**Clip desk fan, 150 mm class**

**Who needs it**
- People with a small desk, a shelf over a bed or a plant tent want moving air close by. They have no floor space for a fan.
- The same fan must clip to furniture or a pole one day and stand on a desk the next, without tools.

**Where it goes**
- Boards and shelves 16 to 38 mm thick.
- Tent poles 16 to 25 mm in diameter, upright or level.
- On a desk: footprint up to 180 x 220 mm, and up to 360 mm tall at any aim.
- Dry rooms up to 35 °C, running all day.

**Use**
- Off and two speeds, from a 230 V, 50 Hz European socket, using 20 W at most.
- Aims at least 90° to each side, 35° up and 10° down.
- The up and down aim holds twice the head's own weight.
- Goes on and comes off with one hand, with a squeeze of 85 N at most.
- Clipped on, it holds twice the moment of its own weight in any position.
- The front opens for cleaning, but only with a screwdriver.

**Safety**
- IEC 60335-1 and 60335-2-80.
- The 12 mm test finger must not reach the blades, from the front or the back.
- Stays upright on a 10° slope at any aim.

**Mass, volume and price**
- 0.9 kg at most, with cord and everything needed to stand on a desk.
- 200,000 a year.
- Shop price about 25 euros, so a complete factory cost of 7 euros at most.

**Open**
- Layout, materials, processes and suppliers.

The designer's answer:

**What the brief comes down to**

Three loads shape the fan. The head, with motor and guards, comes to about 0.69 kg. Its weight acts about 66 mm from the tilt axis, so that joint sees 0.69 x 9.81 x 0.066 = 0.45 N m. Clipped on with the neck level, the head hangs about 165 mm from the grip, which makes about 1.1 N m there. Against that stands a hand that may squeeze with only 85 N.

**One fan, two places to stand**

1. *A spring clamp carries the fan, and a separate base gives the clamp something to grip.* A clamp with feet of its own would have to be over 100 mm wide to pass the 10° slope with the head turned sideways, which is clumsy on a pole. A base fixed by a screw needs a second fastening. Here the clamp slides into the base from behind and holds it as it holds a shelf.

2. *The base is a hollow ABS dome, 160 x 200 mm and about 49 mm high.* The upper pad drops into a seat with 0.2 mm of play a side, which keeps the clamp from twisting. The worst aim for tipping is 40° up. The centre of mass then lies about 31 mm behind the neck and 152 mm up, while the rear feet stand 66 mm behind: atan(35/152) = 13°.

**A grip that one hand can open**

3. *A torsion spring rather than a screw clamp.* A screw grips harder, but on its own it takes two hands. The spring has 10.4 coils of 3 mm wire on a 19 mm mean diameter, and gives 22 N mm a degree. Wound up by 115°, it gives 2.5 N m on the base. Opening the jaws adds 36.5°: 151.5 x 22 = 3.3 N m. At the middle of the grips, 45 mm from the pin, that is about 75 N.

4. *Its wire must be a high-strength grade.* Wide open, 32 x 3,330 / (π x 3³) = 1,260 MPa, or about 1,430 with the curvature of the coil. The order must call for at least 1,840 MPa.

5. *Boards and poles get different places in the jaws.* Boards lie under the flat of the upper pad, and a round nose on the lower pad presses them with about 45 N at 16 mm and 69 N at 38 mm. Poles lie between two lips only 23 mm from the pin, where the same spring gives about 100 N or more.

**Aiming without a drive**

6. *The head is turned by hand.* An oscillating drive adds gears and a crank, which the brief doesn't ask for.

7. *The neck turns in a collar on the upper jaw.* A coil spring of 2 mm wire, squeezed by 5.5 mm, presses it down with about 220 N, so friction holds the setting and creep in the plastic costs little force. With 95 N the swivel would hold the head's weight once, but not twice, when the neck is level. Turning the head takes about 7 N at its rim, so the other hand steadies the clamp or the base. Stops allow 160° each way, so the cord can't wind up.

8. *A wing screw clamps the tilt joint.* An 18 mm lug sits in an 18.2 mm fork. Tightened to 800 N, of which about 50 N closes the play, it holds about 750 x 2 faces x 0.2 x 6 mm = 1.8 N m. Heels on the lug meet the fork's floor at 40° up and 12° down.

**Air, and keeping fingers out of it**

9. *A shaded-pole mains motor with a tapped coil.* A brushless motor would be lighter, but needs a power supply and control. The tap gives the second speed with only a slide switch. The price is mass: the motor weighs 396 g.

10. *A three-bladed PP propeller, about 148 mm across.* Each blade takes up less than its 120° share, so a two-part mould releases it.

11. *The front guard is welded steel wire.* Spokes of 1.3 mm block less of the stream than moulded ribs of 1.7 mm or more. There are 54, with at most 9.7 mm between them. With 44 the gap would be 12.2 mm, and the finger would pass. Each wire is a hairpin that makes two spokes, so 27 wires do.

12. *The rear guard is one PP moulding.* It includes the rim, the ribs and the plate that screws to the motor housing. Its gaps stay under 9 mm. Six sloped catches centre the front guard, and three screws lock it, so it opens only with a screwdriver.

**Mains inside plastic**

13. *Double insulation, with no earth.* The housing and cover are flame-retardant PC-ABS V0. A shroud keeps the leads off the rotor and shaft, and the switch sits beside the coil, so that no lead passes the shaft.

14. *Steel sleeves take the pull of the motor's nuts.* Warm plastic creeps, and nuts on bare bosses would work loose. A 115 °C thermal fuse in the coil is there for a stalled rotor; that it opens in time must be tested.

**How the pieces are made**

At 200,000 a year, moulds and press tools pay for themselves.

- Base, jaws and neck: injection-moulded ABS, with walls of about 2.5 mm. The jaws need slides for the pivot holes, the neck one from each end.
- Housing and cover: moulded PC-ABS V0, with 1° of draft and vents along the pull.
- Rear guard, propeller and badge: moulded PP. Windows under the catches save slides.
- Pads: moulded natural rubber, with slots for ribs of the jaws.
- Guard wires: bent mild steel. Three rings are rolled and butt welded. The centre ring and tabs are stamped. All are resistance welded, then powder coated.
- Springs: coiled. The pivot pin is cold headed, with a rolled groove.

**Bought parts**

- Motor, slide switch, mains lead with a two-pin plug, and strain relief.
- Wing screw, nuts, washers, tapping screws and retaining clips.
- Nylon spacer inside the clamp spring, steel sleeves, heat-shrink sleeves and cable tie.

**Order of assembly**

1. Weld and coat the front guard, then heat stake the badge into it.
2. Bolt the motor into the housing through its sleeves.
3. Fit switch and cord to the cover; solder, sleeve and tie the leads; screw the cover on.
4. Screw on the rear guard, press on the propeller and clip it, then snap in and screw down the front guard.
5. Glue the pads to the jaws. Set the neck on the upper jaw and fit its spring, washer and screw from above.
6. Wind up the clamp spring between the jaws in a jig, push the pin through and clip it.
7. Set the head in the fork and fit nut and wing screw. Test insulation and running, then clip the fan to its base.

**Check against the brief**

- Boards 16 to 38 mm, poles 16 to 25 mm: met; the jaws take boards up to 42 mm.
- Footprint: met by the base, 160 x 200 mm. Above it, the head is 200 mm across.
- Height: met, 324 mm at the worst tilt.
- Power and speeds: met by the motor's rating, 15 W with two speeds. Temperature in a 35 °C room: to be tested.
- Aim: met, 160° each way, 40° up and 12° down.
- Tilt holds twice the weight: met by calculation, 1.8 against 0.89 N m, if the screw is tightened to 800 N. Holding 0.89 N m takes about 420 N, so a test must show that creep in the warm plastic leaves that much.
- Squeeze: met at the middle of the grips, about 75 N. Less than 39 mm from the pin, it takes more than 85 N. The ridges that invite the hand there, 25 and 33 mm from the pin, must go.
- Clamp holds twice the weight's moment: **missed** in some positions. Estimates, still to be tested, give about twice when standing on a board, but 1.2 times at worst on thick upright boards and about 1.0 under the thinnest. On the top edge of an upright board it may hold only half the weight, so the fan can fall. On a level pole only the pads' friction keeps the fan from turning round it; on 16 mm, about 290 N of contact force at 8 mm from its axis, with a friction of 0.8, holds about 1.9 N m, or 1.7 times the moment. Twice the spring would need about 150 N of hand force. Instead, a thumb screw must spread the handles once the spring has gripped, turned by the same hand before it lets go. Whether one hand can steady the fan and turn the screw must be tried. The top edge asks for four times the spring's grip, so the strength of the jaws has to be worked out. The swivel holds twice the weight by calculation: with the neck level and the head tilted 40° up, the weight turns it with about 0.27 N m, and friction under the foot and at the spring's end holds about 220 x 0.2 x (11 + 5.5) mm = 0.73 N m. The friction and the screw's hold in the post must be tested.
- Test finger: its full 12 mm stays out at rest, with gaps of 9.7 mm in front and under 9 mm behind. Its tip tapers, though, and enters them: how deep, against the distance to the blades, must be worked out before release. Under the standard's push: to be tested.
- Opening only with a screwdriver: met.
- IEC 60335-1 and 60335-2-80: to be tested.
- 10° slope: met by calculation, 13°.
- Mass: **missed**, about 1.0 kg. The cheap motor is the main cause. Would the buyer take 1.0 kg, or pay for a brushless motor and its supply?
- Cost: not costed; quotes for parts and moulds must show whether it keeps to 7 euros. The shaded-pole motor, hand aiming and catches moulded without slides serve it.

The model below still lacks the thumb screw. This holds up its release, as a falling fan can hurt someone.

design.py (build123d, millimetres) builds the pieces and their assembly, and ends with product, the parts list, where each made piece names the folder of its shop programs. Its other words: bodies: what moves as one, the first standing still; joins: how the copies of a body hold; joints: a tree, each at 0 in the pose drawn; after: joints that move first; holds_by: the pair that keeps a setting, or hand, or load; lifted: off the floor for this move; stops: copies that meet at the end of a range; springs: their two ends; cables: drawn only; order: each copy with the way it comes from, and how far; show: about six seconds of the product at work; comes_out: pulls right out; in_place: wound, tied or threaded where it sits; yearly: how many are made in a year; spec: the ratings, loads, sizes and flows of such a product. Part 1 of 2:

FILE: design.py
"""Clip fan, 15 W, with a welded wire guard, standing on its table base."""
import math
from itertools import accumulate

from build123d import *


WALL, DRAFT = 2.2, 1  # mouldings
UP, DOWN = (Align.CENTER, Align.CENTER, Align.MIN), (Align.CENTER, Align.CENTER, Align.MAX)

# The head has its own frame: z along the air stream, y up, zero at the mouth of the rim band.
# Front guard
SPOKES, WIRE_D, WIRE_BEND = 54, 1.3, 23
HAIRPINS, HAIRPIN_R = SPOKES // 2, 1.5  # each wire makes two spokes, and its turn lies flat on the centre ring
WIRE_PATH = [(0, 34.8), (94.5, 17.3), (94.5, -6.8)]  # corners of a spoke: radius, z
WIRE_RADII = [WIRE_BEND, HAIRPIN_R, WIRE_BEND]
WELD_SINK = 0.03  # crossings are resistance welded
THICK_RING, THIN_RING = 2, 1.6
SUPPORT_RING_AT, SHOULDER_RING_AT = 71, 10  # degrees round the spokes' bend, from the rim
DISH_R, DISH_FLAT_R, DISH_T, JIG_HOLE = 27.5, 19, 0.8, 8  # the centre ring is a steel dish that closes the guard behind the badge
OUTER_RING_R = WIRE_PATH[-1][0] + (WIRE_D + THICK_RING) / 2 - WELD_SINK
BADGE_D, BADGE_T, BADGE_WALL = 56, 3.2, 2
STAKES, STAKE_R, STAKE_D, STAKE_HOLE, STAKE_HEAD_H = 3, 12, 3, 3.2, 1.2  # studs of the badge, heat staked behind the centre ring
LOCKS, LOCK_R, LOCK_BOSS_D = 3, 91.5, 6.4  # screws from behind the rim hold the front guard by welded tabs
TAB_W, TAB_T, TAB_CORNER, TAB_HOLE = 7, 1.5, 1, 2.3

# Rear guard
RIM_R, RIM_H, RIM_T, RIM_ROUND, LEDGE_Z = 100, 9, 2.2, 0.8, -7
CATCHES, CATCH_W, CATCH_R, WINDOW_R = 6, 8, 96.6, 94.8
CATCH_Z = LEDGE_Z + THICK_RING / 2 * (1 + math.sqrt(2)) + OUTER_RING_R - CATCH_R  # its 45 degree face lies on the outer ring, centres it and lets it be pulled out
LOCK_Z = LEDGE_Z + THICK_RING - WELD_SINK
RIB_W, RIB_RING_R, BASKET_BEND = 1.7, 84, 10
PLATE_R, PLATE_Z, PLATE_T = 36, -34, 4  # the ribs are as deep as the plate at their roots, and taper outward
BASKET_OUT = [(0, PLATE_Z), (55, PLATE_Z), (86.7, -29.4), (94.2, LEDGE_Z - 1)]
BASKET_IN = [(0, PLATE_Z + PLATE_T), (55, PLATE_Z + PLATE_T), (84, -26.3), (91.8, LEDGE_Z + 1)]

# Propeller; it turns clockwise, seen from the front
BLADES, BLADE_FROM, BLADE_TO, BLADE_LOW, BLADE_RISE, CAMBER = 3, 14, 126, -15, 28, 0.3
BLADE_EDGE = [(20, 20), (42, 17), (55, 22), (66, 32), (72.5, 46), (74, 62), (73.8, 80), (72, 98), (68, 112), (60, 121), (48, 124), (35, 121), (20, 114)]  # radius, angle
BLADE_ROOT_T, BLADE_TIP_T = 2.2, 1.5
HUB_R, HUB_Z, HUB_T, HUB_BOSS_D, HUB_GRIP, HUB_FIT = 23, 16, 2, 8, 19, 0.08

# Shaded-pole motor of the standard frame 48 x 16, ordered with a tapped coil, a thermal fuse, short studs and a long flatted shaft
MOTOR_Z, FRAME_W, FRAME_H, FRAME_TOP, STACK, ROTOR_D, COIL = -45, 48, 51, 17.5, 16, 23, 9
STUD_X, STUD_L, SHAFT_D, SHAFT_L, SHAFT_FLAT, BEARING_D = 19, 19, 4, 64, 3.5, 14
HUB_CLIP_D, HUB_CLIP_Z = 3.2, HUB_Z + 0.3  # groove for a DIN 6799 retaining washer, size 3.2
COIL_Y, SPADE_PITCH, SPADE_L = FRAME_TOP - FRAME_H + FRAME_W / 10, 9, 7
LIMITER_D = 6  # steel sleeves in the housing's bosses take the pull of the motor's nuts

# Motor housing and rear cover
CASE_W, CASE_TOP, CASE_BOTTOM, CASE_CORNER = 70, 22.5, -50.5, 16
SPLIT_Z, BACK_Z, LIP, LIP_STEP, LIP_PLAY = -64, -90, 2, 1, 0.25
CASE_SCREWS, TOP_SCREWS = [(-28, -12), (28, -12)], [(-14, 14.5), (14, 14.5)]
GUARD_SCREWS = CASE_SCREWS + TOP_SCREWS
BOSS_R, BOSS_GAP = 3, 2.4  # the long bosses stand this far off the wall, which is the thickness of the mould's steel there
VENT_PITCH, VENT_W, VENT_L, VENT_Y, TOP_VENT_L, TOP_VENT_Y = 4.6, 2.2, 20, -24, 12, 6.5
FRONT_VENTS, REAR_VENTS, TOP_VENTS = range(-5, 6), range(-5, 3), (-6, -5, -4, 4, 5, 6)  # places, in pitches from the middle
BEARING_HOLE, SHROUD_R, SHROUD_T = 17, 12.2, 1
CASE_SPRUE, GUARD_SPRUE = (0, 14), (25, 9)  # hidden between the housing and the rear guard
SPRUE_POCKET, SPRUE_ROOM = 6, 1  # each sprue leaves a stub of up to 0.5, which stands free in a pocket of the other piece
SWITCH_X, SWITCH_Y, SWITCH_Z, SWITCH_EARS, SWITCH_THROW = 18, -20, -82, 26, 4  # beside the coil, so that no lead passes the shaft
TAG_PITCH, TAG_L, LEAD_D, TIE_AT = 6, 5, 1.6, (10, -37, -78)
BUSH_Y, BUSH_Z, BUSH_HOLE, BUSH_FLATS, CORD_D = -49.4, -79.5, 10, 9, 5  # standard hole of the strain relief bushing

# Tilt joint
PIVOT_Z, PIVOT_DROP, PIVOT_BACK = 143, 74, 49.5
TILT, TILT_UP, TILT_DOWN = 3, 40, 12
LUG_W, LUG_R, LUG_WEB, HEEL = 18, 11, 3, 13
FORK_W, FORK_DEPTH, FORK_PLAY, NUT_X = 26, 11.3, 0.2, -11.5

# Neck and swivel
NECK = [(12.2, 68), (10.8, 76), (9.9, 87), (10.9, 100), (12.7, 112), (14.3, 126), (16, PIVOT_Z)]  # radius, z
NECK_WALL, NECK_WEB_Z = 2.5, 77
NECK_GATE_Y = 14.6
COLLAR_R, COLLAR_FLOOR, SWIVEL_PLAY = 16.3, 59, 0.2
POST_FOOT_R, POST_R, SWIVEL_STOP = 6, 4, 160  # the neck turns on a post of the upper jaw, so far each way
BRAKE_WIRE, BRAKE_D, BRAKE_COILS, BRAKE_FREE, BRAKE_L = 2, 13, 3, 17, 11.5  # the swivel's spring presses the neck down with 220 N
BRAKE_Z = NECK_WEB_Z + NECK_WALL
POST_TOP = BRAKE_Z + BRAKE_L

# Clamp
JAW_NOSE, JAW_TIP, JAW_W, JAW_WALL, JAW_DRAFT, JAW_CROWN = -28, 102, 48, 2.5, 0.75, 1.6
JAW_TOP = [(-31, 59), (-10, 59.3), (10, 60), (28, 62.2), (45, 65.8), (60, 68.6), (75, 70), (90, 70.6), (106, 71)]  # y, z
GRIP_FROM, GRIP_PITCH, GRIP_LENGTHS = 56, 8, (26, 33, 34, 34, 29, 15)
PIN_Y, PIN_Z, PIN_X, EAR_R = 31, 38, 24.5, 11
PIN_D, PIN_L, PIN_HEAD, PIN_HEAD_H, PIN_CHAMFER = 5, 52, 11, 2.6, 0.5
GROOVE_D, GROOVE_W, GROOVE_AT = 4, 0.75, 2 * PIN_X + 0.5  # for a DIN 6799 retaining washer, size 4
SEAT_Z, GRIPPED, PAD_T, PAD_L, PAD_CORNER = 46, 20, 5, 26, 3.5
UPPER_FACE, ARCH_Z = SEAT_Z + PAD_T, 54.5
# Boards of 16 to 42 lie under the flat of the upper pad, against its front lip. The lower pad's nose presses opposite that flat, and its hollow follows the board's corner.
# Poles of 16 to 25 lie between the two lips, close to the pin, and the lower pad's saddle wedges them in.
POLE_Y, LIP_SPAN, LIP_Z, LIP_R, PAD_WEB, GRIP_W = 7.75, 17.5, 45.5, 2.5, 1.5, 40
LIPS = (POLE_Y - LIP_SPAN / 2, POLE_Y + LIP_SPAN / 2)
NOSE_Y, HOLLOW, SADDLE_LIP, SADDLE = -23, (-7, 22), (1.5, 26), [(5.5, 26), (18, 32)]  # y, z
KEY_L, KEY_T, KEY_DEPTH = 35, 1.6, 3  # ribs of the jaws stand in slots of the pads
LOWER_W, LOWER_TIP, LOWER_FACE, LOWER_RIB_Z = 41, 97, 19, 26
LOWER_BACK = [(-31, 10), (25, 10), (65, 13.3), (101, 18.3)]  # the handle sweeps up, so that a finger gets under it on the base
LEG_RIB_Y = 60
JAW_OPEN, JAW_SHUT = 36.5, -20
SPRING_WIRE, SPRING_R, SPRING_PITCH, SPRING_LEG, SPRING_PRELOAD = 3, 9.5, 3.1, 42, 115
LEG_SLOPES, LEG_SEAT = {1: 24, -1: -10}, 14  # upper and lower leg; each bears on a rib with its last LEG_SEAT, and lies in a groove of the cross rib
SLEEVE_D, SLEEVE_L = 15, 35  # the spring's arbor
SPRING_WRAP = 10 * 360 + 180 - LEG_SLOPES[1] + LEG_SLOPES[-1]
SPRING_X = SPRING_PITCH * SPRING_WRAP / 720
UPPER_RIBS, LOWER_RIBS = (-SPRING_X, -9.7, 9.7, SPRING_X), (0.5 - SPRING_X, -5, 5, SPRING_X - 0.5)  # x
UPPER_KEYS = [(-20, UPPER_FACE - KEY_DEPTH), (-10.5, UPPER_FACE - KEY_DEPTH), *[(y, LIP_Z - 0.5) for y in LIPS]]  # y, z of the tip
LOWER_KEYS = [(NOSE_Y, LOWER_FACE + KEY_DEPTH + 1), SADDLE_LIP]

# Base
BASE_PLAN = [(0, -97), (29, -92), (52, -80), (68, -60), (77, -34), (80, -8), (77, 24), (71, 50), (62, 78), (50, 94), (28, 101), (0, 103)]
SKIRT = [(0, 80, -97, 103), (55, 79, -96, 102)]  # z, half width, front, rear
DOME = [(0.5, 84, -101, 115), (10, 80, -97, 101), (20, 75, -90, 87), (30, 66.5, -80, 74), (39.5, 53, -65, 58), (46, 37, -48, 40), (49.5, 18, -28, 14)]
TIERS = [[(0, -80), (34, -72), (54, -53), (64, -28), (66.5, 3), (63, 35), (57, 68), (42, 118)], [(0, -59), (27, -53), (42, -34), (48, 0), (45, 31), (39, 58), (33, 122)]]
TIER_STEP = 0.7
UNDERSIDE = [(-1, 78, -95, 101), (6, 77, -94, 98.5), (17.5, 73, -87.5, 85), (27.5, 64.5, -78, 72), (37, 51.5, -63.5, 56.5), (43.5, 35.5, -46.5, 38.5), (47, 16, -26, 12)]
FOOT_H, FRONT_FOOT_W = 2, 20
FEET = [(-67, -22), (67, -22), (-53, 66), (53, 66)]
SEAT_W, SEAT_FRONT, SLOT_W, SLOT_FRONT = JAW_W - 0.6, JAW_NOSE - 0.3, 58, SADDLE_LIP[0] + WALL / 2
STEP_FRONT, STEP_Z, DOOR_Z = LIPS[0] - LIP_R - 0.7, LIP_Z - LIP_R - 0.5, SADDLE_LIP[1] + LIP_R  # a step in the seat clears the upper pad's lip
DECK_RIBS, DECK_RIB_PITCH = 3, 14

HEAD = Pos(0, 0, PIVOT_Z) * Rot(90 - TILT, 0, 0) * Pos(0, PIVOT_DROP, PIVOT_BACK)
PLUG = Location((32, 330, 6.85), (90, 0, 0))


def polar(radius, angle):
    return Vector(radius, 0).rotate(Axis.Z, angle)


def turned(*points):
    """A solid of revolution about z, from its corners (radius, z)."""
    with BuildPart() as solid:
        with BuildSketch(Plane.XZ):
            Polygon(*points, align=None)
        revolve()
    return solid.part


def rib(length, low, high, width):
    """A rib along x that is width thick at z = low and thickens toward z = high by its draft."""
    root = width + abs(high - low) * 0.021
    with BuildPart() as blade:
        with BuildSketch(Plane.YZ):
            Polygon((-width / 2, low), (width / 2, low), (root / 2, high), (-root / 2, high), align=None)
        extrude(amount=length / 2, both=True)
    return blade.part


# Front guard


def under_spokes(radius):
    """The height of a face that is welded to the long straight of the spokes from behind."""
    (r0, z0), (r1, z1) = WIRE_PATH[:2]
    slope = (z1 - z0) / (r1 - r0)
    return z0 + slope * (radius - r0) - (WIRE_D / 2 - WELD_SINK) * math.hypot(1, slope)


def in_bend(angle):
    """The radius (X) and height (Y) of a thin ring that is welded into the bend of the spokes."""
    (r0, z0), (r1, z1) = WIRE_PATH[:2]
    setback = WIRE_BEND * math.tan(math.atan2(r1 - r0, z0 - z1) / 2)
    return Vector(r1 - WIRE_BEND, z1 - setback) + polar(WIRE_BEND - (WIRE_D + THIN_RING) / 2 + WELD_SINK, angle)


def wire_corners():
    """In along one spoke and out along the next."""
    return [polar(r, side * 180 / SPOKES) + (0, 0, z) for side, spoke in ((-1, WIRE_PATH[:0:-1]), (1, WIRE_PATH)) for r, z in spoke]


def make_guard_wire():  # bent to the dome before it is welded, as the shop can't press a welded guard
    with BuildPart() as wire:
        with BuildLine() as path:
            FilletPolyline(*wire_corners(), radius=WIRE_RADII)
        with BuildSketch(Plane(path.wire() @ 0, z_dir=path.wire() % 0)):
            Circle(WIRE_D / 2)
        sweep()
    return wire.part


def hoop(radius, wire):
    with BuildPart() as ring:  # rolled; the butt weld that closes it is not drawn
        Torus(radius, wire / 2)
    return ring.part


def dish(radius, low, high):
    """What lies between two heights over the centre ring's front face: flat in the middle, and sloped like the spokes at the rim."""
    face = [(0, 0), (DISH_FLAT_R, 0), (radius, under_spokes(radius) - under_spokes(DISH_FLAT_R))]
    with BuildPart() as solid:
        with BuildSketch(Plane.XZ) as section:
            Polygon(*[(r, z + low) for r, z in face], *[(r, z + high) for r, z in face[::-1]], align=None)
            fillet(section.vertices().group_by(Axis.X)[1], 5)
        revolve()
    return solid.part


def make_centre_ring():
    with BuildPart() as ring:
        add(dish(DISH_R, -DISH_T, 0))
        Hole(JIG_HOLE / 2)
        with PolarLocations(STAKE_R, STAKES):
            Hole(STAKE_HOLE / 2)
    return ring.part


def make_support_ring():
    return hoop(in_bend(SUPPORT_RING_AT).X, THIN_RING)


def make_shoulder_ring():
    return hoop(in_bend(SHOULDER_RING_AT).X, THIN_RING)


def make_outer_ring():
    return hoop(OUTER_RING_R, THICK_RING)


def make_guard_tab():  # about its screw, with x outward; its end is welded on the outer ring
    with BuildPart() as tab:
        with BuildSketch():
            with Locations((-TAB_W / 2, 0)):
                RectangleRounded(OUTER_RING_R + THICK_RING / 2 - LOCK_R + TAB_W / 2, TAB_W, TAB_CORNER, align=(Align.MIN, Align.CENTER))
            Circle(TAB_HOLE / 2, mode=Mode.SUBTRACT)
        extrude(amount=TAB_T)
    return tab.part


def make_badge(staked=True):
    with BuildPart() as badge:
        Cylinder(BADGE_D / 2, BADGE_T, align=UP)
        fillet(badge.edges().sort_by(Axis.Z)[-1], 2)
        Cylinder(BADGE_D / 2 - BADGE_WALL, BADGE_T - BADGE_WALL, align=UP, mode=Mode.SUBTRACT)  # the rim lies on the spokes
        with Locations((0, 0, -DISH_T)), PolarLocations(STAKE_R, STAKES):
            Cone(STAKE_D / 2, STAKE_D / 2 + 0.02, DISH_T + BADGE_T - BADGE_WALL, align=UP)
            if staked:
                Cylinder(STAKE_D, STAKE_HEAD_H, align=DOWN)
            else:
                Cone(STAKE_D / 2 - 0.05, STAKE_D / 2, 4 * STAKE_HEAD_H, align=DOWN)
    return badge.part


# Rear guard


def bowl(path, radius):
    with BuildPart() as solid:
        with BuildSketch(Plane.XZ):
            with BuildLine():
                FilletPolyline(*path, radius=radius)
                Polyline(path[-1], (0, path[-1][1]), path[0])
            make_face()
        revolve()
    return solid.part


def catch_windows():
    """What lies under the sloped faces of the catches: the mould reaches them through the ledge."""
    inner = RIM_R - RIM_T
    with BuildPart() as window:
        add(turned((WINDOW_R, -RIM_H - 1), (inner + 0.1, -RIM_H - 1), (inner, CATCH_Z + CATCH_R - inner), (CATCH_R - 0.2, CATCH_Z + 0.2), (WINDOW_R + 0.1, CATCH_Z + 0.2)))
        with Locations((RIM_R, 0)):
            add(rib(20, CATCH_Z, -RIM_H - 1, CATCH_W + 0.4), mode=Mode.INTERSECT)
    return [Rot(0, 0, 90 + k * 360 / CATCHES) * window.part for k in range(CATCHES)]


def vent_slots(places, y=VENT_Y, length=VENT_L):
    with BuildSketch() as slots:
        with Locations(*[(k * VENT_PITCH, y) for k in places]):
            SlotOverall(length, VENT_W, rotation=90)
    return slots.sketch


def make_rear_guard():
    inner, centre = RIM_R - RIM_T, CASE_BOTTOM + CASE_W / 2
    with BuildPart() as guard:
        with PolarLocations(65, SPOKES, start_angle=90):
            add(rib(65, PLATE_Z - 1, LEDGE_Z, RIB_W))
        add(turned((RIB_RING_R - 0.7, PLATE_Z), (RIB_RING_R + 0.7, PLATE_Z), (RIB_RING_R + 0.9, -18), (RIB_RING_R - 0.9, -18)))
        with BuildSketch(Plane.XY.offset(PLATE_Z - 1)):  # hub plate
            SlotCenterPoint((0, centre / 2), (0, 0), 2 * PLATE_R)
        extrude(amount=PLATE_T + 2, taper=-DRAFT)
        add(bowl(BASKET_OUT, BASKET_BEND + 2), mode=Mode.INTERSECT)
        with BuildSketch(Plane.XZ) as band:  # rim band and its ledge
            Polygon((88, -RIM_H), (RIM_R - 0.2, -RIM_H), (RIM_R, 0), (inner, 0), (inner - 0.2, LEDGE_Z), (88, LEDGE_Z), align=None)
            fillet(band.vertices().group_by(Axis.Y)[0].sort_by(Axis.X)[-1], 1.5)
            fillet(band.vertices().group_by(Axis.Y)[-1], RIM_ROUND)
        revolve()
        add(bowl(BASKET_IN, BASKET_BEND), mode=Mode.SUBTRACT)
        with BuildPart(mode=Mode.PRIVATE) as catch:
            add(turned((CATCH_R, LEDGE_Z + 0.5), (inner + 0.5, LEDGE_Z + 0.5), (inner + 0.5, -1), (inner, -1), (CATCH_R, CATCH_Z + 0.6)))
            with Locations((RIM_R, 0)):
                add(rib(20, 0, LEDGE_Z, CATCH_W), mode=Mode.INTERSECT)
        with PolarLocations(0, CATCHES, start_angle=90):
            add(catch.part)
        add(catch_windows(), mode=Mode.SUBTRACT)
        with Locations((0, 0, LOCK_Z)), PolarLocations(LOCK_R, LOCKS):  # seats of the front guard's tabs
            Cone(LOCK_BOSS_D / 2, LOCK_BOSS_D / 2 - 0.1, LOCK_Z + RIM_H, align=DOWN)
            Cone(1.75, 1.65, LOCK_Z + RIM_H, align=DOWN, mode=Mode.SUBTRACT)
        with BuildSketch(Plane.XY.offset(PLATE_Z)):
            add(vent_slots(FRONT_VENTS))
            Circle(BEARING_HOLE / 2)
            with Locations((-STUD_X, 0), (STUD_X, 0)):
                Circle(5.5)  # clears the motor's nuts
            with Locations(*GUARD_SCREWS):
                Circle(1.75)
        extrude(amount=PLATE_T, taper=DRAFT, mode=Mode.SUBTRACT)
        with Locations((*CASE_SPRUE, PLATE_Z)):  # clears the stub of the housing's sprue, so that the plate seats flat
            Cone(SPRUE_POCKET / 2 + SPRUE_ROOM / 2, SPRUE_POCKET / 2, SPRUE_ROOM, align=UP, mode=Mode.SUBTRACT)
    return guard.part


# Propeller


def blade_sweep(section, steps=(0, 0.25, 0.5, 0.75, 1), back_to=None):
    """The section (radius, height) carried along the cambered screw face of a blade; back_to: from its end down to the next blade's start."""
    stations = [(BLADE_FROM + u * (BLADE_TO - BLADE_FROM), BLADE_LOW + BLADE_RISE * (u - CAMBER * u * (1 - u))) for u in steps]
    with BuildPart() as solid:
        for angle, z in [stations[-1], (back_to, BLADE_LOW)] if back_to else stations:
            with BuildSketch(Plane.XZ.rotated((0, 0, angle))):
                Polygon(*[(r, z + h) for r, h in section], align=None)
        loft()
    return solid.part


def behind_blades(drop, inner, outer):
    """All that lies more than drop behind the blades' middle face, and behind the ramps between them."""
    section = [(inner, -70), (outer, -70), (outer, -drop), (inner, -drop)]
    pair = blade_sweep(section), blade_sweep(section, back_to=BLADE_FROM + 360 / BLADES)
    return [Rot(0, 0, k * 360 / BLADES) * solid for k in range(BLADES) for solid in pair]


def shaft_section(less=0):
    with BuildSketch() as section:
        Circle((SHAFT_D - less) / 2)
        with Locations((0, SHAFT_FLAT - SHAFT_D / 2 - less / 2)):
            Rectangle(SHAFT_D, 1, align=(Align.CENTER, Align.MIN), mode=Mode.SUBTRACT)
    return section.sketch

def make_propeller():
    depth = HUB_Z - BLADE_LOW + 5
    with BuildPart() as blade:
        with BuildSketch(Plane.XY.offset(BLADE_LOW - 5)):
            with BuildLine():
                edge = Spline(*[polar(*p) for p in BLADE_EDGE])
                Line(edge @ 1, edge @ 0)
            make_face()
        extrude(amount=depth)
        add(blade_sweep([(HUB_R - 1, -BLADE_ROOT_T / 2), (78, -BLADE_TIP_T / 2), (78, BLADE_TIP_T / 2), (HUB_R - 1, BLADE_ROOT_T / 2)]), mode=Mode.INTERSECT)
    with BuildPart() as propeller:
        with BuildSketch(Plane.XY.offset(HUB_Z)):
            Circle(HUB_R)
        extrude(amount=-depth, taper=-DRAFT)
        fillet(propeller.edges().sort_by(Axis.Z)[-1], 4)
        offset(amount=-HUB_T, openings=propeller.faces().sort_by(Axis.Z)[0])
        for solid in behind_blades(2.5, 15, 30):  # the skirt follows the blades, so that the mould needs no slide
            add(solid, mode=Mode.SUBTRACT)
        with PolarLocations(0, BLADES):
            add(blade.part)
        with BuildSketch(Plane.XY.offset(HUB_Z - HUB_GRIP)):
            Circle(HUB_BOSS_D / 2)
        extrude(amount=HUB_GRIP - HUB_T / 2, taper=-DRAFT)
        with PolarLocations(12.5, BLADES, start_angle=50):
            add(rib(18.5, 4, HUB_Z - 1.5, 1.1))
        with BuildSketch(Plane.XY.offset(HUB_Z)):  # the flat drives the hub, which lies between the flat's end and a clip
            add(shaft_section(HUB_FIT))
        extrude(amount=-HUB_GRIP, mode=Mode.SUBTRACT)
    return propeller.part

# Motor housing and rear cover


def case_outline(inset=0):
    half, centre = CASE_W / 2 - inset, CASE_BOTTOM + CASE_W / 2
    with BuildSketch() as outline:
        with BuildLine():
            FilletPolyline((half, centre), (half, CASE_TOP - inset), (-half, CASE_TOP - inset), (-half, centre), radius=CASE_CORNER - inset)
            ThreePointArc((-half, centre), (0, CASE_BOTTOM + inset), (half, centre))
        make_face()
    return outline.sketch


def case(end, inset, corner):
    """A solid half of the case, from the split to z = end."""
    way = math.copysign(1, end - SPLIT_Z)
    with BuildPart() as solid:
        with BuildSketch(Plane.XY.offset(SPLIT_Z)):
            add(case_outline(inset))
        extrude(amount=end - SPLIT_Z - way * inset, taper=DRAFT)
        fillet(solid.faces().sort_by(Axis.Z)[-1 if way > 0 else 0].edges(), corner - inset)
    return solid.part


def make_motor_housing():
    floor = PLATE_Z - WALL
    side = Plane((0, -PIVOT_DROP, -PIVOT_BACK), x_dir=(0, 0, -1), z_dir=(1, 0, 0))  # x to the rear, y up
    heels = Vector(-HEEL, -FORK_DEPTH).rotate(Axis.Z, -TILT_DOWN), Vector(HEEL, -FORK_DEPTH).rotate(Axis.Z, TILT_UP)
    top = PIVOT_DROP + CASE_BOTTOM + 4
    with BuildSketch() as outline:  # the heels meet the fork's floor at the ends of the tilt
        with BuildLine():
            FilletPolyline(heels[0], (0, -LUG_R - 0.2), (LUG_R - 3, -LUG_R + 3), heels[1], radius=6)
            Polyline(heels[1], (LUG_R, top - 12), (LUG_R, top), (-LUG_R, top), (-LUG_R - 1, 6), heels[0])
        make_face()
    with BuildPart() as housing:
        add(case(PLATE_Z, 0, 3))
        with BuildSketch(side):
            add(outline.sketch)
        extrude(amount=LUG_W / 2, both=True, taper=DRAFT)
        with BuildPart(mode=Mode.PRIVATE) as pocket:  # cored from both sides
            with BuildSketch(side.offset(LUG_WEB / 2)):
                offset(outline.sketch, -2.8, kind=Kind.INTERSECTION)
                with Locations((0, top - 5)):
                    Rectangle(40, 20, align=(Align.CENTER, Align.MIN), mode=Mode.SUBTRACT)
            extrude(amount=LUG_W / 2, taper=-DRAFT)
            with BuildSketch(side):
                Circle(5.6)
            extrude(amount=LUG_W, taper=DRAFT, mode=Mode.SUBTRACT)
        add([pocket.part, mirror(pocket.part, Plane.YZ, mode=Mode.PRIVATE)], mode=Mode.SUBTRACT)
        with BuildSketch(side):
            Circle(2.65)
        extrude(amount=LUG_W, both=True, mode=Mode.SUBTRACT)
        add(case(PLATE_Z, WALL, 3), mode=Mode.SUBTRACT)
        with BuildSketch(Plane.XY.offset(SPLIT_Z)):  # step for the cover's lip
            add(case_outline(LIP_STEP))
        extrude(amount=LIP + 0.2, mode=Mode.SUBTRACT)
        with BuildSketch(Plane.XY.offset(MOTOR_Z)):  # the motor's feet seat here
            with Locations((-STUD_X, 0), (STUD_X, 0)):
                Circle(4.3)
        extrude(amount=floor - MOTOR_Z, taper=-0.6)
        with BuildSketch(Plane.XY.offset(SPLIT_Z)):  # the wall is hollowed a little beside the long bosses
            with Locations(*CASE_SCREWS):
                Circle(BOSS_R + BOSS_GAP)
        extrude(amount=floor - SPLIT_Z, taper=DRAFT, mode=Mode.SUBTRACT)
        with BuildSketch(Plane.XY.offset(SPLIT_Z)):  # bosses for the guard's and the cover's screws
            with Locations(*CASE_SCREWS):
                Circle(BOSS_R)
        extrude(amount=floor - SPLIT_Z + 0.5, taper=-0.6)
        with Locations(*[(x * 1.12, y) for x, y in CASE_SCREWS]):
            add(rib(4.6, SPLIT_Z + LIP + 1, floor + 0.3, 1.1))
        with BuildSketch(Plane.XY.offset(MOTOR_Z - 1)):  # short bosses, in front of the stator
            with Locations(*TOP_SCREWS):
                Circle(BOSS_R)
        extrude(amount=floor - MOTOR_Z + 1.5, taper=-0.6)
        for places, z, depth in ((CASE_SCREWS, PLATE_Z, -13.5), (CASE_SCREWS, SPLIT_Z, 13.5), (TOP_SCREWS, PLATE_Z, -10.5)):
            with BuildSketch(Plane.XY.offset(z)):
                with Locations(*places):
                    Circle(1.2)
            extrude(amount=depth, taper=0.6, mode=Mode.SUBTRACT)
        with BuildSketch(Plane.XY.offset(MOTOR_Z)):
            with Locations((-STUD_X, 0), (STUD_X, 0)):
                Circle(LIMITER_D / 2 + 0.15)
        extrude(amount=PLATE_Z - MOTOR_Z, taper=0.6, mode=Mode.SUBTRACT)
        with BuildSketch(Plane.XY.offset(PLATE_Z)):
            add(vent_slots(FRONT_VENTS))
            Circle(BEARING_HOLE / 2)
        extrude(amount=-WALL, mode=Mode.SUBTRACT)
        with Locations((*GUARD_SPRUE, floor)):  # keeps the wall whole under the pocket
            Cone(SPRUE_POCKET / 2, SPRUE_POCKET / 2 + 1.5 * SPRUE_ROOM, SPRUE_ROOM, align=DOWN)
        with Locations((*GUARD_SPRUE, PLATE_Z)):  # clears the stub of the rear guard's sprue
            Cone(SPRUE_POCKET / 2, SPRUE_POCKET / 2 + SPRUE_ROOM / 2, SPRUE_ROOM, align=DOWN, mode=Mode.SUBTRACT)
    return housing.part


def bush_opening():
    """The bushing's flat seat and its hole with two flats, in the underside of the cover."""
    with BuildPart() as opening:
        with BuildSketch(Plane.XZ.offset(-BUSH_Y)):
            with Locations((0, BUSH_Z)):
                Circle(BUSH_HOLE / 2)
                Rectangle(BUSH_HOLE, BUSH_FLATS, mode=Mode.INTERSECT)
        extrude(amount=-3)
        with BuildSketch(Plane.XZ.offset(-BUSH_Y)):
            with Locations((0, BUSH_Z)):
                RectangleRounded(18, 12.4, 2)
        extrude(amount=3, taper=-10)
    return opening.part


def switch_slot(grow=0):
    with BuildSketch() as slot:
        with Locations((SWITCH_X, SWITCH_Y)):
            RectangleRounded(5.6 + 2 * grow, 2 * SWITCH_THROW + 5.4 + 2 * grow, 0.5 + grow)
    return slot.sketch


def cover_vents():
    return vent_slots(REAR_VENTS) + vent_slots(TOP_VENTS, TOP_VENT_Y, TOP_VENT_L)


def make_rear_cover():
    back = BACK_Z + WALL
    with BuildPart() as shroud:  # shuts the rotor's end and the shaft off from the leads
        add(turned((SHROUD_R - 0.35, back - 0.5), (SHROUD_R + SHROUD_T + 0.35, back - 0.5), (SHROUD_R + SHROUD_T, SPLIT_Z), (SHROUD_R, SPLIT_Z)))
        add(rib(40, MOTOR_Z - STACK - 11.5, SPLIT_Z + 1, 14), mode=Mode.SUBTRACT)  # the motor's rear bracket fills this notch
    with BuildPart() as cover:
        add(case(BACK_Z, 0, 4))
        add(case(BACK_Z, WALL, 4), mode=Mode.SUBTRACT)
        with BuildSketch(Plane.XY.offset(SPLIT_Z)):  # lip
            add(case_outline(LIP_STEP + LIP_PLAY))
            add(case_outline(WALL), mode=Mode.SUBTRACT)
        extrude(amount=LIP)
        with BuildSketch(Plane.XY.offset(SPLIT_Z)):  # screw wells
            with Locations(*CASE_SCREWS):
                Circle(5.3)
        extrude(amount=back - SPLIT_Z, taper=-0.6)
        with BuildSketch(Plane.XY.offset(SPLIT_Z - WALL)):
            with Locations(*CASE_SCREWS):
                Circle(3)
        extrude(amount=BACK_Z - SPLIT_Z, taper=-0.6, mode=Mode.SUBTRACT)
        with Locations(*[(x, y, SPLIT_Z) for x, y in CASE_SCREWS]):
            Hole(1.65, 3)
        add(shroud.part)
        with Locations((SWITCH_X, SWITCH_Y, SWITCH_Z)), GridLocations(0, SWITCH_EARS, 1, 2):  # switch bosses
            Cone(2.6, 2.4, SWITCH_Z - back, align=DOWN)
            Cone(0.82, 0.9, 6.4, align=DOWN, mode=Mode.SUBTRACT)
        with BuildSketch(Plane.XY.offset(SWITCH_Z)):  # a well round the slider, which the switch closes
            add(switch_slot(1.1))
        extrude(amount=back - SWITCH_Z, taper=-0.6)
        with BuildSketch(Plane.XY.offset(BACK_Z)):
            add(switch_slot())
        extrude(amount=SWITCH_Z - BACK_Z, taper=-0.6, mode=Mode.SUBTRACT)
        with BuildSketch(Plane.XY.offset(BACK_Z)):
            add(cover_vents())
        extrude(amount=WALL, mode=Mode.SUBTRACT)
        with Locations((0, BUSH_Y + 1.35, 0)):  # makes the wall 2 thick under the bushing's barbs
            add(rib(14, BUSH_Z + 8, back - 0.5, 1.1))
        add(bush_opening(), mode=Mode.SUBTRACT)
    return cover.part


# Neck


def neck_body():
    """The waisted post as a solid, with a ball about the tilt axis on top."""
    ball = NECK[-1][0]
    with BuildPart() as post:
        with BuildSketch(Plane.XZ):
            with BuildLine():
                waist = Spline(*NECK)
                RadiusArc(waist @ 1, (0, PIVOT_Z + ball), -ball)
                Polyline((0, PIVOT_Z + ball), (0, COLLAR_FLOOR), (NECK[0][0], COLLAR_FLOOR), waist @ 0)
            make_face()
        revolve()
    return post.part


def fork_room():
    """The slot of the fork and the hollow under it, which one core draws upward. The cheeks are parallel where they grip the lug, and flare to lead it in."""
    floor, waist, half = PIVOT_Z - FORK_DEPTH, NECK[2], (LUG_W + FORK_PLAY) / 2
    cheek = [(half - 0.6, NECK_WEB_Z), (half, floor), (half, PIVOT_Z + 6), (half + 1.5, PIVOT_Z + 25)]
    with BuildPart() as room:
        with BuildSketch(Plane.XZ):
            with BuildLine():
                wall = Spline((waist[0] - NECK_WALL - 0.5, BRAKE_Z), *[(r - NECK_WALL, z) for r, z in NECK[3:-1]], (NECK[-2][0] - NECK_WALL + 0.5, floor + 1), tangents=[(0.02, 1), (0.08, 1)])
                Polyline(wall @ 1, (0, floor + 1), (0, BRAKE_Z), wall @ 0)
            make_face()
        revolve()
        with Locations((0, 0, floor)):
            Box(FORK_W, 60, 40, align=UP)
        with BuildSketch(Plane.XZ):
            Polygon(*cheek, *[(-x, z) for x, z in cheek[::-1]], align=None)
        extrude(amount=30, both=True, mode=Mode.INTERSECT)
    return room.part


def swivel_stop(inner, outer, angle, height, draft):
    """A sector that stands on the collar's floor; that of the neck meets that of the jaw at the ends of the swivel."""
    half = (180 - SWIVEL_STOP) / 2
    with BuildPart() as stop:
        with BuildSketch(Plane.XY.offset(COLLAR_FLOOR)):
            Polygon(polar(inner, angle - half), polar(outer, angle - half), polar(outer, angle + half), polar(inner, angle + half), align=None)
        extrude(amount=height, taper=draft)
    return stop.part


def make_neck():
    nut_side = Plane((NUT_X, 0, PIVOT_Z), x_dir=(0, 1, 0), z_dir=(-1, 0, 0))
    hollow, hole = NECK[0][0] - NECK_WALL, POST_R + 0.1 + SWIVEL_PLAY
    with BuildPart() as neck:
        add(neck_body())
        Box(FORK_W, 60, 2 * PIVOT_Z + 60, mode=Mode.INTERSECT)
        add(fork_room(), mode=Mode.SUBTRACT)
        with Locations((0, NECK_GATE_Y, PIVOT_Z - FORK_DEPTH)):  # a small flat at the rear edge of the fork's floor, where the gate is cut off flush
            Box(LUG_W, NECK_WALL, FORK_DEPTH, align=(Align.CENTER, Align.MIN, Align.CENTER), mode=Mode.SUBTRACT)
        with BuildSketch(nut_side):  # pocket for an M5 nut
            Circle(7)
        extrude(amount=4.5, taper=3)
        with BuildSketch(nut_side):
            RegularPolygon(4.1, 6, major_radius=False)
        extrude(amount=5, taper=-0.6, mode=Mode.SUBTRACT)
        with BuildSketch(nut_side):
            Circle(2.75)
        extrude(amount=-FORK_W, mode=Mode.SUBTRACT)
        with BuildPart(mode=Mode.PRIVATE) as foot:  # hollow for the post, which passes through the web that the spring stands on
            add(turned((0, COLLAR_FLOOR), (hollow, COLLAR_FLOOR), (hollow - 0.2, NECK[0][1]), (hollow - 1.8, NECK_WEB_Z), (hole, NECK_WEB_Z), (hole, BRAKE_Z), (0, BRAKE_Z)))
            add(swivel_stop(POST_FOOT_R + 0.6, hollow + 1, -90, BRAKE_Z - COLLAR_FLOOR, -0.6), mode=Mode.SUBTRACT)
        add(foot.part, mode=Mode.SUBTRACT)
    return neck.part


# Clamp


def jaw_outline(width, tip, inset):
    with BuildSketch() as outline:
        with BuildLine():
            half, centre = width / 2 - inset, tip - width / 2
            FilletPolyline((-half, centre), (-half, JAW_NOSE + inset), (half, JAW_NOSE + inset), (half, centre), radius=4.5 - inset)
            ThreePointArc((half, centre), (0, tip - inset), (-half, centre))
        make_face()
    return outline.sketch


def jaw_block(width, tip, inset, low, high, draft):
    with BuildPart() as block:
        with BuildSketch(Plane.XY.offset(low)):
            add(jaw_outline(width, tip, inset))
        extrude(amount=high - low, taper=draft)
    return block.part


def under_jaw_top(drop):
    """All that lies more than drop under the crowned top of the upper jaw."""
    half = JAW_W / 2 + 2
    with BuildPart() as solid:
        for y, z in JAW_TOP:
            with BuildSketch(Plane.XZ.offset(-y)):
                with BuildLine():
                    crown = ThreePointArc((-half, z - drop - JAW_CROWN), (0, z - drop), (half, z - drop - JAW_CROWN))
                    Polyline(crown @ 1, (half, 0), (-half, 0), crown @ 0)
                make_face()
        loft()
    return solid.part


def ear_point(angle, radius=EAR_R):
    return Vector(PIN_Y, PIN_Z) + polar(radius, angle)


def under_skirt():
    """All that lies under the edge of the upper jaw's skirt and ears."""
    with BuildPart() as solid:
        with BuildSketch(Plane.YZ):
            with BuildLine():
                front = Spline((LIPS[1], UPPER_FACE), ear_point(185), tangents=[(1, 0), polar(1, 275)], tangent_scalars=(0.6, 1))
                ThreePointArc(front @ 1, ear_point(270), ear_point(350))
                rear = Spline(ear_point(350), (45, 51), (52, 58), (72, 63), (JAW_TIP + 3, 64.5), tangents=[polar(1, 80), (1, 0)])
                Polyline(rear @ 1, (150, 64.5), (150, -20), (-80, -20), (-80, UPPER_FACE), front @ 0)
            make_face()
        extrude(amount=70, both=True)
    return solid.part


def arches():
    """The arch in each skirt of the upper jaw, over the pole's groove."""
    with BuildPart() as arch:
        with BuildSketch(Plane.YZ.offset(GRIP_W / 2)):
            with BuildLine():
                bow = ThreePointArc((LIPS[0] - 2, UPPER_FACE - 1), (POLE_Y, ARCH_Z), (LIPS[1] + 2, UPPER_FACE - 1))
                Polyline(bow @ 1, (LIPS[1] + 2.2, SEAT_Z), bow @ 0)
            make_face()
        extrude(amount=30)
        mirror(about=Plane.YZ)
    return arch.part


def upper_keys():
    """The ribs that stand in the upper pad. Those along the jaw brace the two that carry its lips."""
    root, (first, shallow), (last, deep) = UPPER_FACE + 0.5, UPPER_KEYS[0], UPPER_KEYS[-1]
    with BuildPart() as keys:
        for y, tip in UPPER_KEYS:
            with Locations((0, y)):
                add(rib(KEY_L, tip, root, KEY_T))
        for start, end, tip in ((first, LIPS[0], shallow), (last, last + 4, deep)):
            with Locations(*[Location((x, (start + end) / 2, 0), (0, 0, 90)) for x in UPPER_RIBS]):
                add(rib(end - start, tip, root, 1.15))
    return keys.part


def lower_keys():
    return [Pos(0, y) * rib(KEY_L, tip, LOWER_FACE - 1, KEY_T) for y, tip in LOWER_KEYS]


def leg_plane(side):
    """The root of the spring's upper (1) or lower (-1) leg, with z along the leg."""
    slope = LEG_SLOPES[side]
    root = ear_point(slope + side * 90, SPRING_R)
    return Plane((side * SPRING_X, root.X, root.Y), x_dir=(1, 0, 0), z_dir=(0, *tuple(polar(1, slope))[:2]))


def leg_notch(side):
    """The groove for a leg, open toward the other jaw and relieved up to the leg's seat."""
    with BuildPart() as notch:
        for relief, length in ((0, SPRING_LEG + 1), (0.8, SPRING_LEG - LEG_SEAT)):
            with BuildSketch(leg_plane(side).offset(-3)):
                with Locations((0, side * (6 - SPRING_WIRE / 2 - relief))):
                    SlotOverall(12, SPRING_WIRE + 0.4, rotation=90)
            extrude(amount=length + 3)
    return notch.part


def pin_hole():
    return Pos(0, PIN_Y, PIN_Z) * Rot(0, 90, 0) * Cylinder(PIN_D / 2 + 0.1, 60, mode=Mode.PRIVATE)


def post_bore():
    """The post is cored from below, up to the pilot hole of the swivel's screw."""
    return turned((0, SEAT_Z - 2), (POST_FOOT_R - 1.9, SEAT_Z - 2), (POST_FOOT_R - 2.1, COLLAR_FLOOR), (2.1, NECK_WEB_Z - 2), (1.3, NECK_WEB_Z - 1), (1.45, POST_TOP), (0, POST_TOP))


def make_upper_jaw():
    low, bore = PIN_Z - EAR_R - 2, NECK[0][0] + SWIVEL_PLAY
    with BuildPart() as room:
        add(jaw_block(JAW_W, JAW_TIP, JAW_WALL, low, 80, JAW_DRAFT))
        add(under_jaw_top(JAW_WALL), mode=Mode.INTERSECT)
        with Locations(*[Location((x, 38, 0), (0, 0, 90)) for x in UPPER_RIBS], Location((0, LIPS[1] + 70, 0), (0, 0, 90))):
            add(rib(140, UPPER_FACE, 72, 1.3), mode=Mode.SUBTRACT)
        with Locations((0, LEG_RIB_Y), *[(0, y) for y, _ in UPPER_KEYS]):
            add(rib(JAW_W, UPPER_FACE, 72, KEY_T + 0.15), mode=Mode.SUBTRACT)
        with Locations((0, UPPER_KEYS[0][0], COLLAR_FLOOR - JAW_WALL)):  # the collar's floor is a whole wall thick
            Box(JAW_W, LIPS[1] - UPPER_KEYS[0][0], 10, align=(Align.CENTER, Align.MIN, Align.MIN), mode=Mode.SUBTRACT)
        add(turned((0, UPPER_FACE), (POST_FOOT_R - 0.1, UPPER_FACE), (POST_FOOT_R, COLLAR_FLOOR), (0, COLLAR_FLOOR)), mode=Mode.SUBTRACT)
    with BuildPart() as grips:
        with BuildSketch(Plane.XY.offset(60)):
            for k, length in enumerate(GRIP_LENGTHS):
                y = GRIP_FROM + k * GRIP_PITCH
                SlotArc(Edge.make_three_point_arc((-length / 2, y - length / 16), (0, y), (length / 2, y - length / 16)), 1.8)
        extrude(amount=15)
        add(under_jaw_top(-0.8), mode=Mode.INTERSECT)
    with BuildPart() as jaw:
        add(jaw_block(JAW_W, JAW_TIP, 0, low, 80, JAW_DRAFT))
        add(under_jaw_top(0), mode=Mode.INTERSECT)
        fillet(jaw.faces().sort_by(SortBy.AREA)[-2:].sort_by(Axis.Z)[-1].edges(), 1.8)
        add(grips.part)
        with BuildSketch(Plane.XZ):  # collar
            with BuildLine():
                bead = ThreePointArc((COLLAR_R, COLLAR_FLOOR - 1.5), (COLLAR_R - 0.8, 63.5), (bore + 1.4, NECK[0][1]))
                Polyline(bead @ 1, (0, NECK[0][1]), (0, COLLAR_FLOOR - 1.5), bead @ 0)
            make_face()
        revolve()
        add(room.part, mode=Mode.SUBTRACT)
        add([under_skirt(), arches()], mode=Mode.SUBTRACT)
        add(upper_keys())
        add(turned((0, COLLAR_FLOOR), (bore, COLLAR_FLOOR), (bore + 0.1, 69), (0, 69)), mode=Mode.SUBTRACT)
        add(turned((0, COLLAR_FLOOR), (POST_FOOT_R, COLLAR_FLOOR), (POST_R + 0.1, NECK_WEB_Z - 0.5), (POST_R - 0.03, POST_TOP), (0, POST_TOP)))  # post
        add(swivel_stop(POST_R, NECK[0][0] - NECK_WALL - 0.5, 90, 8, 0.6))
        add(post_bore(), mode=Mode.SUBTRACT)
        with Locations(*[Location((side * PIN_X, PIN_Y, PIN_Z), (0, side * 90, 0)) for side in (-1, 1)]):  # seats of the pin's head and clip
            Cone(EAR_R - 0.5, EAR_R - 3, 1.4, align=DOWN)
        add([pin_hole(), leg_notch(1)], mode=Mode.SUBTRACT)
    return jaw.part


def over_lower_wall():
    """All that lies over the edge of the lower jaw's walls and ears, which ramps up under the saddle."""
    radius, (y, z) = EAR_R - 1.5, SADDLE[1]
    with BuildPart() as solid:
        with BuildSketch(Plane.YZ):
            with BuildLine():
                ear = ThreePointArc(ear_point(170, radius), ear_point(90, radius), ear_point(30, radius))
                rear = Spline(ear @ 1, (LEG_RIB_Y, 28), (LOWER_TIP + 3, 21.5), tangents=[polar(1, -60), (1, -0.1)], tangent_scalars=(0.7, 1))
                Polyline(rear @ 1, (150, 21.5), (150, 90), (-80, 90), (-80, LOWER_FACE), (SADDLE_LIP[0] - LIP_R, LOWER_FACE), (y + 1.5, z - 3), ear @ 0)
            make_face()
        extrude(amount=70, both=True)
    return solid.part

def over_lower_back(rise):
    """All that lies more than rise over the outer face of the lower jaw."""
    with BuildPart() as solid:
        with BuildSketch(Plane.YZ):
            with BuildLine():
                back = Spline(*[(y, z + rise) for y, z in LOWER_BACK], tangents=[(1, 0), (1, 0.15)])
                Polyline(back @ 1, (LOWER_BACK[-1][0], 60), (LOWER_BACK[0][0], 60), back @ 0)
            make_face()
        extrude(amount=30, both=True)
    return solid.part


def make_lower_jaw():
    with BuildPart() as room:
        add(jaw_block(LOWER_W, LOWER_TIP, JAW_WALL, 9, 53, -JAW_DRAFT))
        add(over_lower_back(JAW_WALL), mode=Mode.INTERSECT)
        with Locations(*[Location((x, 38, 0), (0, 0, 90)) for x in LOWER_RIBS]):
            add(rib(140, LOWER_RIB_Z, 9, 1.3), mode=Mode.SUBTRACT)
        with Locations(*[(0, y) for y in (NOSE_Y, NOSE_Y / 2, SADDLE_LIP[0], POLE_Y + 3, LEG_RIB_Y)]):
            add(rib(LOWER_W, LOWER_RIB_Z, 9, KEY_T + 0.05), mode=Mode.SUBTRACT)
    with BuildPart() as grips:
        with BuildSketch():
            for k, length in enumerate(GRIP_LENGTHS[1:-1], 1):
                with Locations((0, GRIP_FROM + k * GRIP_PITCH)):
                    SlotOverall(length - 6, 1.8)
        extrude(amount=LOWER_RIB_Z)
        add(over_lower_back(-0.8), mode=Mode.INTERSECT)
    with BuildPart() as jaw:
        add(jaw_block(LOWER_W, LOWER_TIP, 0, 9, 52, -JAW_DRAFT))
        add(over_lower_back(0), mode=Mode.INTERSECT)
        fillet(jaw.faces().sort_by(Axis.Z)[0].edges(), 1.8)
        add(grips.part)
        add([room.part, over_lower_wall(), pin_hole(), leg_notch(-1)], mode=Mode.SUBTRACT)
        add(lower_keys())
    return jaw.part


def make_upper_pad():
    with BuildPart() as pad:
        with BuildSketch(Plane((0, JAW_NOSE + 0.2, SEAT_Z))):
            RectangleRounded(JAW_W - 1, PAD_L, PAD_CORNER, align=(Align.CENTER, Align.MIN))
        extrude(amount=PAD_T)
        with BuildSketch(Plane.YZ):  # the pole's groove
            with Locations(*[(y, LIP_Z) for y in LIPS]):
                Circle(LIP_R)
                Rectangle(2 * LIP_R, UPPER_FACE - LIP_Z, align=(Align.CENTER, Align.MIN))
            with Locations((POLE_Y, UPPER_FACE)):
                Rectangle(LIP_SPAN, PAD_WEB, align=(Align.CENTER, Align.MAX))
        extrude(amount=GRIP_W / 2, both=True)
        add(upper_keys(), mode=Mode.SUBTRACT)
    return pad.part

def make_lower_pad():  # a round nose for boards, a hollow that just clears their corner, and the saddle for poles
    front, top, end = JAW_NOSE + 0.5, SEAT_Z - GRIPPED, SADDLE[1][0]
    with BuildPart() as pad:
        with BuildSketch(Plane.YZ):
            with BuildLine():
                nose = FilletPolyline((front, 15), (front, top), (NOSE_Y + 3, top), (NOSE_Y + 5.5, HOLLOW[1]), HOLLOW, Vector(SADDLE_LIP) + polar(LIP_R, 135), radius=[2, 2.5, 2, 6])
                Polyline(nose @ 1, SADDLE_LIP, *SADDLE, (end + 0.5, 15), nose @ 0)
            make_face()
            with Locations(SADDLE_LIP):
                Circle(LIP_R)
        extrude(amount=GRIP_W / 2, both=True)
        add(over_lower_wall(), mode=Mode.INTERSECT)
        add(lower_keys(), mode=Mode.SUBTRACT)
    return pad.part


def make_swivel_spring():  # drawn as a tube of its fitted length
    return washer(BRAKE_D - 2 * BRAKE_WIRE, BRAKE_D, BRAKE_L)


def make_clamp_spring():  # about z; squeezing the handles winds it tighter
    with BuildPart() as spring:
        with BuildLine() as path:
            coil = Helix(SPRING_PITCH, 2 * SPRING_X, SPRING_R, center=(0, 0, -SPRING_X), lefthand=True)
        with BuildSketch(Plane(coil @ 0, z_dir=coil % 0)):
            Circle(SPRING_WIRE / 2)
        sweep(is_frenet=True)
        for end, way in ((0, -1), (1, 1)):
            along = (coil % end) * way
            with BuildSketch(Plane(coil @ end, z_dir=along)):
                Circle(SPRING_WIRE / 2)
            extrude(amount=SPRING_LEG, dir=(along.X, along.Y, 0))
    return spring.part


def make_pivot_pin():
    with BuildPart() as pin:
        with BuildSketch(Plane.XZ):
            with BuildLine():
                dome = RadiusArc((PIN_HEAD / 2, 0.7), (0, PIN_HEAD_H), -9)
                Polyline(dome @ 1, (0, -PIN_L), (PIN_D / 2 - PIN_CHAMFER, -PIN_L), (PIN_D / 2, PIN_CHAMFER - PIN_L), (PIN_D / 2, 0), (PIN_HEAD / 2, 0), dome @ 0)
            make_face()
            with Locations((GROOVE_D / 2, -GROOVE_AT)):
                Rectangle(PIN_D, GROOVE_W, align=(Align.MIN, Align.MAX), mode=Mode.SUBTRACT)
        revolve()
    return pin.part


# Base


def egg_loft(rows, drop=0):
    """A solid through copies of the base's outline, one fitted to each row."""
    _, full, first, last = SKIRT[0]
    outline = BASE_PLAN + [(-x, y) for x, y in BASE_PLAN[-2:0:-1]]
    steps = list(accumulate(map(math.dist, outline, outline[1:] + outline[:1]), initial=0))
    with BuildPart() as solid:
        for z, half, front, rear in rows:
            points = [Vector(x * half / full, front + (y - first) * (rear - front) / (last - first)) for x, y in outline]
            with BuildSketch(Plane.XY.offset(z - drop)):
                make_face(Edge.make_spline(points, periodic=True, parameters=steps))
        loft()
    return solid.part


def clamp_slot(grow=0):
    """The slot for the clamp's ears and handles, open to the rear and drafted upward."""
    with BuildPart() as slot:
        with BuildSketch(Plane((0, SLOT_FRONT - grow, 56))):
            Rectangle(SLOT_W + 2 * grow, 125, align=(Align.CENTER, Align.MIN))
        extrude(amount=-58, taper=JAW_DRAFT)
    return slot.part


def base_ribs():
    """What stands in the room under the dome: slot wall, deck, its ribs, and hollow feet. The lower pad's nose bears on the cross rib, and its saddle on the slot wall."""
    with BuildPart() as ribs:
        add(clamp_slot(WALL))
        for width, front, z in ((SEAT_W, SEAT_FRONT, SEAT_Z), (GRIP_W + 1, STEP_FRONT, STEP_Z)):
            with Locations((0, front - WALL, z - WALL)):
                Box(width + 2 * WALL, 40, 10, align=(Align.CENTER, Align.MIN, Align.MIN))
        with Locations(Location((0, (NOSE_Y + SLOT_FRONT) / 2 - 1, 0), (0, 0, 90))):
            with GridLocations(0, DECK_RIB_PITCH, 1, DECK_RIBS):
                add(rib(SLOT_FRONT - NOSE_Y, DOOR_Z + 1, SEAT_Z - 1, 1.3))
        with Locations((0, NOSE_Y - 1)):
            add(rib(GRIP_W, SEAT_Z - GRIPPED, SEAT_Z - 1, 2))
        with Locations(*FEET):
            add(turned((3.4, 0), (4.5, 0), (4.9, 40), (3, 40)))
    return ribs.solids()


def base_openings():
    with BuildPart() as relief:  # the rim clears the table, except at the feet
        with BuildSketch(Plane.XY.offset(FOOT_H)):
            Rectangle(250, 250)
            with Locations(BASE_PLAN[0]):
                Rectangle(FRONT_FOOT_W, 12, mode=Mode.SUBTRACT)
            with Locations(*FEET):
                Circle(6, mode=Mode.SUBTRACT)
        extrude(amount=-5)
    with BuildPart() as seat:  # of the upper pad
        with BuildSketch(Plane((0, SEAT_FRONT, SEAT_Z))):
            RectangleRounded(SEAT_W, 60, PAD_CORNER, align=(Align.CENTER, Align.MIN))
        extrude(amount=6, taper=-3)
        with BuildSketch(Plane((0, STEP_FRONT, STEP_Z))):
            Rectangle(GRIP_W + 1, 20, align=(Align.CENTER, Align.MIN))
        extrude(amount=6, taper=-3)
    with BuildPart() as door:  # way in for the lower jaw
        with BuildSketch(Plane.XZ.offset(-SLOT_FRONT - 2)):
            Trapezoid(SLOT_W - 4, DOOR_Z, 87, align=(Align.CENTER, Align.MIN))
        extrude(amount=WALL + 3)
    return [clamp_slot(), seat.part, door.part, relief.part]


def make_base():
    with BuildPart() as room:
        add(egg_loft(UNDERSIDE))
        add(base_ribs(), mode=Mode.SUBTRACT)
    with BuildPart() as base:
        add(egg_loft(DOME, drop=len(TIERS) * TIER_STEP))
        for k, line in enumerate(TIERS, 1):  # each tier stands a step over the last
            with BuildPart(mode=Mode.PRIVATE) as tier:
                with BuildSketch(Plane.XY.offset(FOOT_H + k)):
                    with BuildLine():
                        edge = Spline(*[(-x, y) for x, y in line[:0:-1]], *line)
                        Line(edge @ 1, edge @ 0)
                    make_face()
                extrude(amount=55, dir=(0, 0, 1))
                add(egg_loft(DOME, drop=(len(TIERS) - k) * TIER_STEP), mode=Mode.INTERSECT)
            add(tier.part)
        add(egg_loft(SKIRT), mode=Mode.INTERSECT)
        add([room.part, *base_openings()], mode=Mode.SUBTRACT)
    return base.part


# Bought parts


def make_motor_stator():
    with BuildPart() as stator:
        with BuildSketch(Plane.XY.offset(-2)):
            with Locations((0, FRAME_TOP)):
                Rectangle(FRAME_W, FRAME_H, align=(Align.CENTER, Align.MAX))
            Circle(ROTOR_D / 2, mode=Mode.SUBTRACT)
            with Locations((0, COIL_Y + FRAME_W / 10)):  # window for the coil
                Rectangle(0.6 * FRAME_W, COIL + 0.5, align=(Align.CENTER, Align.MIN), mode=Mode.SUBTRACT)
            with Locations((-STUD_X, 0), (STUD_X, 0)):
                Circle(2.1, mode=Mode.SUBTRACT)
        extrude(amount=-STACK)
        fillet(stator.edges().filter_by(Axis.Z).group_by(Axis.Y)[-1], 4)
    return stator.part


def make_motor_coil():
    with BuildPart() as coil:
        with Locations((0, COIL_Y, -2 - STACK / 2)):
            Box(0.57 * FRAME_W, FRAME_W / 5 + 2 * COIL, STACK + 2 * COIL)
            fillet(coil.edges().filter_by(Axis.X), 5)
            Box(FRAME_W, FRAME_W / 5, STACK, mode=Mode.SUBTRACT)
        with Locations((0, COIL_Y, -2 - STACK - COIL)):
            with GridLocations(SPADE_PITCH, 0, 3, 1):  # tap, common through the thermal fuse, end of the winding
                Box(4.8, 0.8, SPADE_L, align=DOWN)
    return coil.part
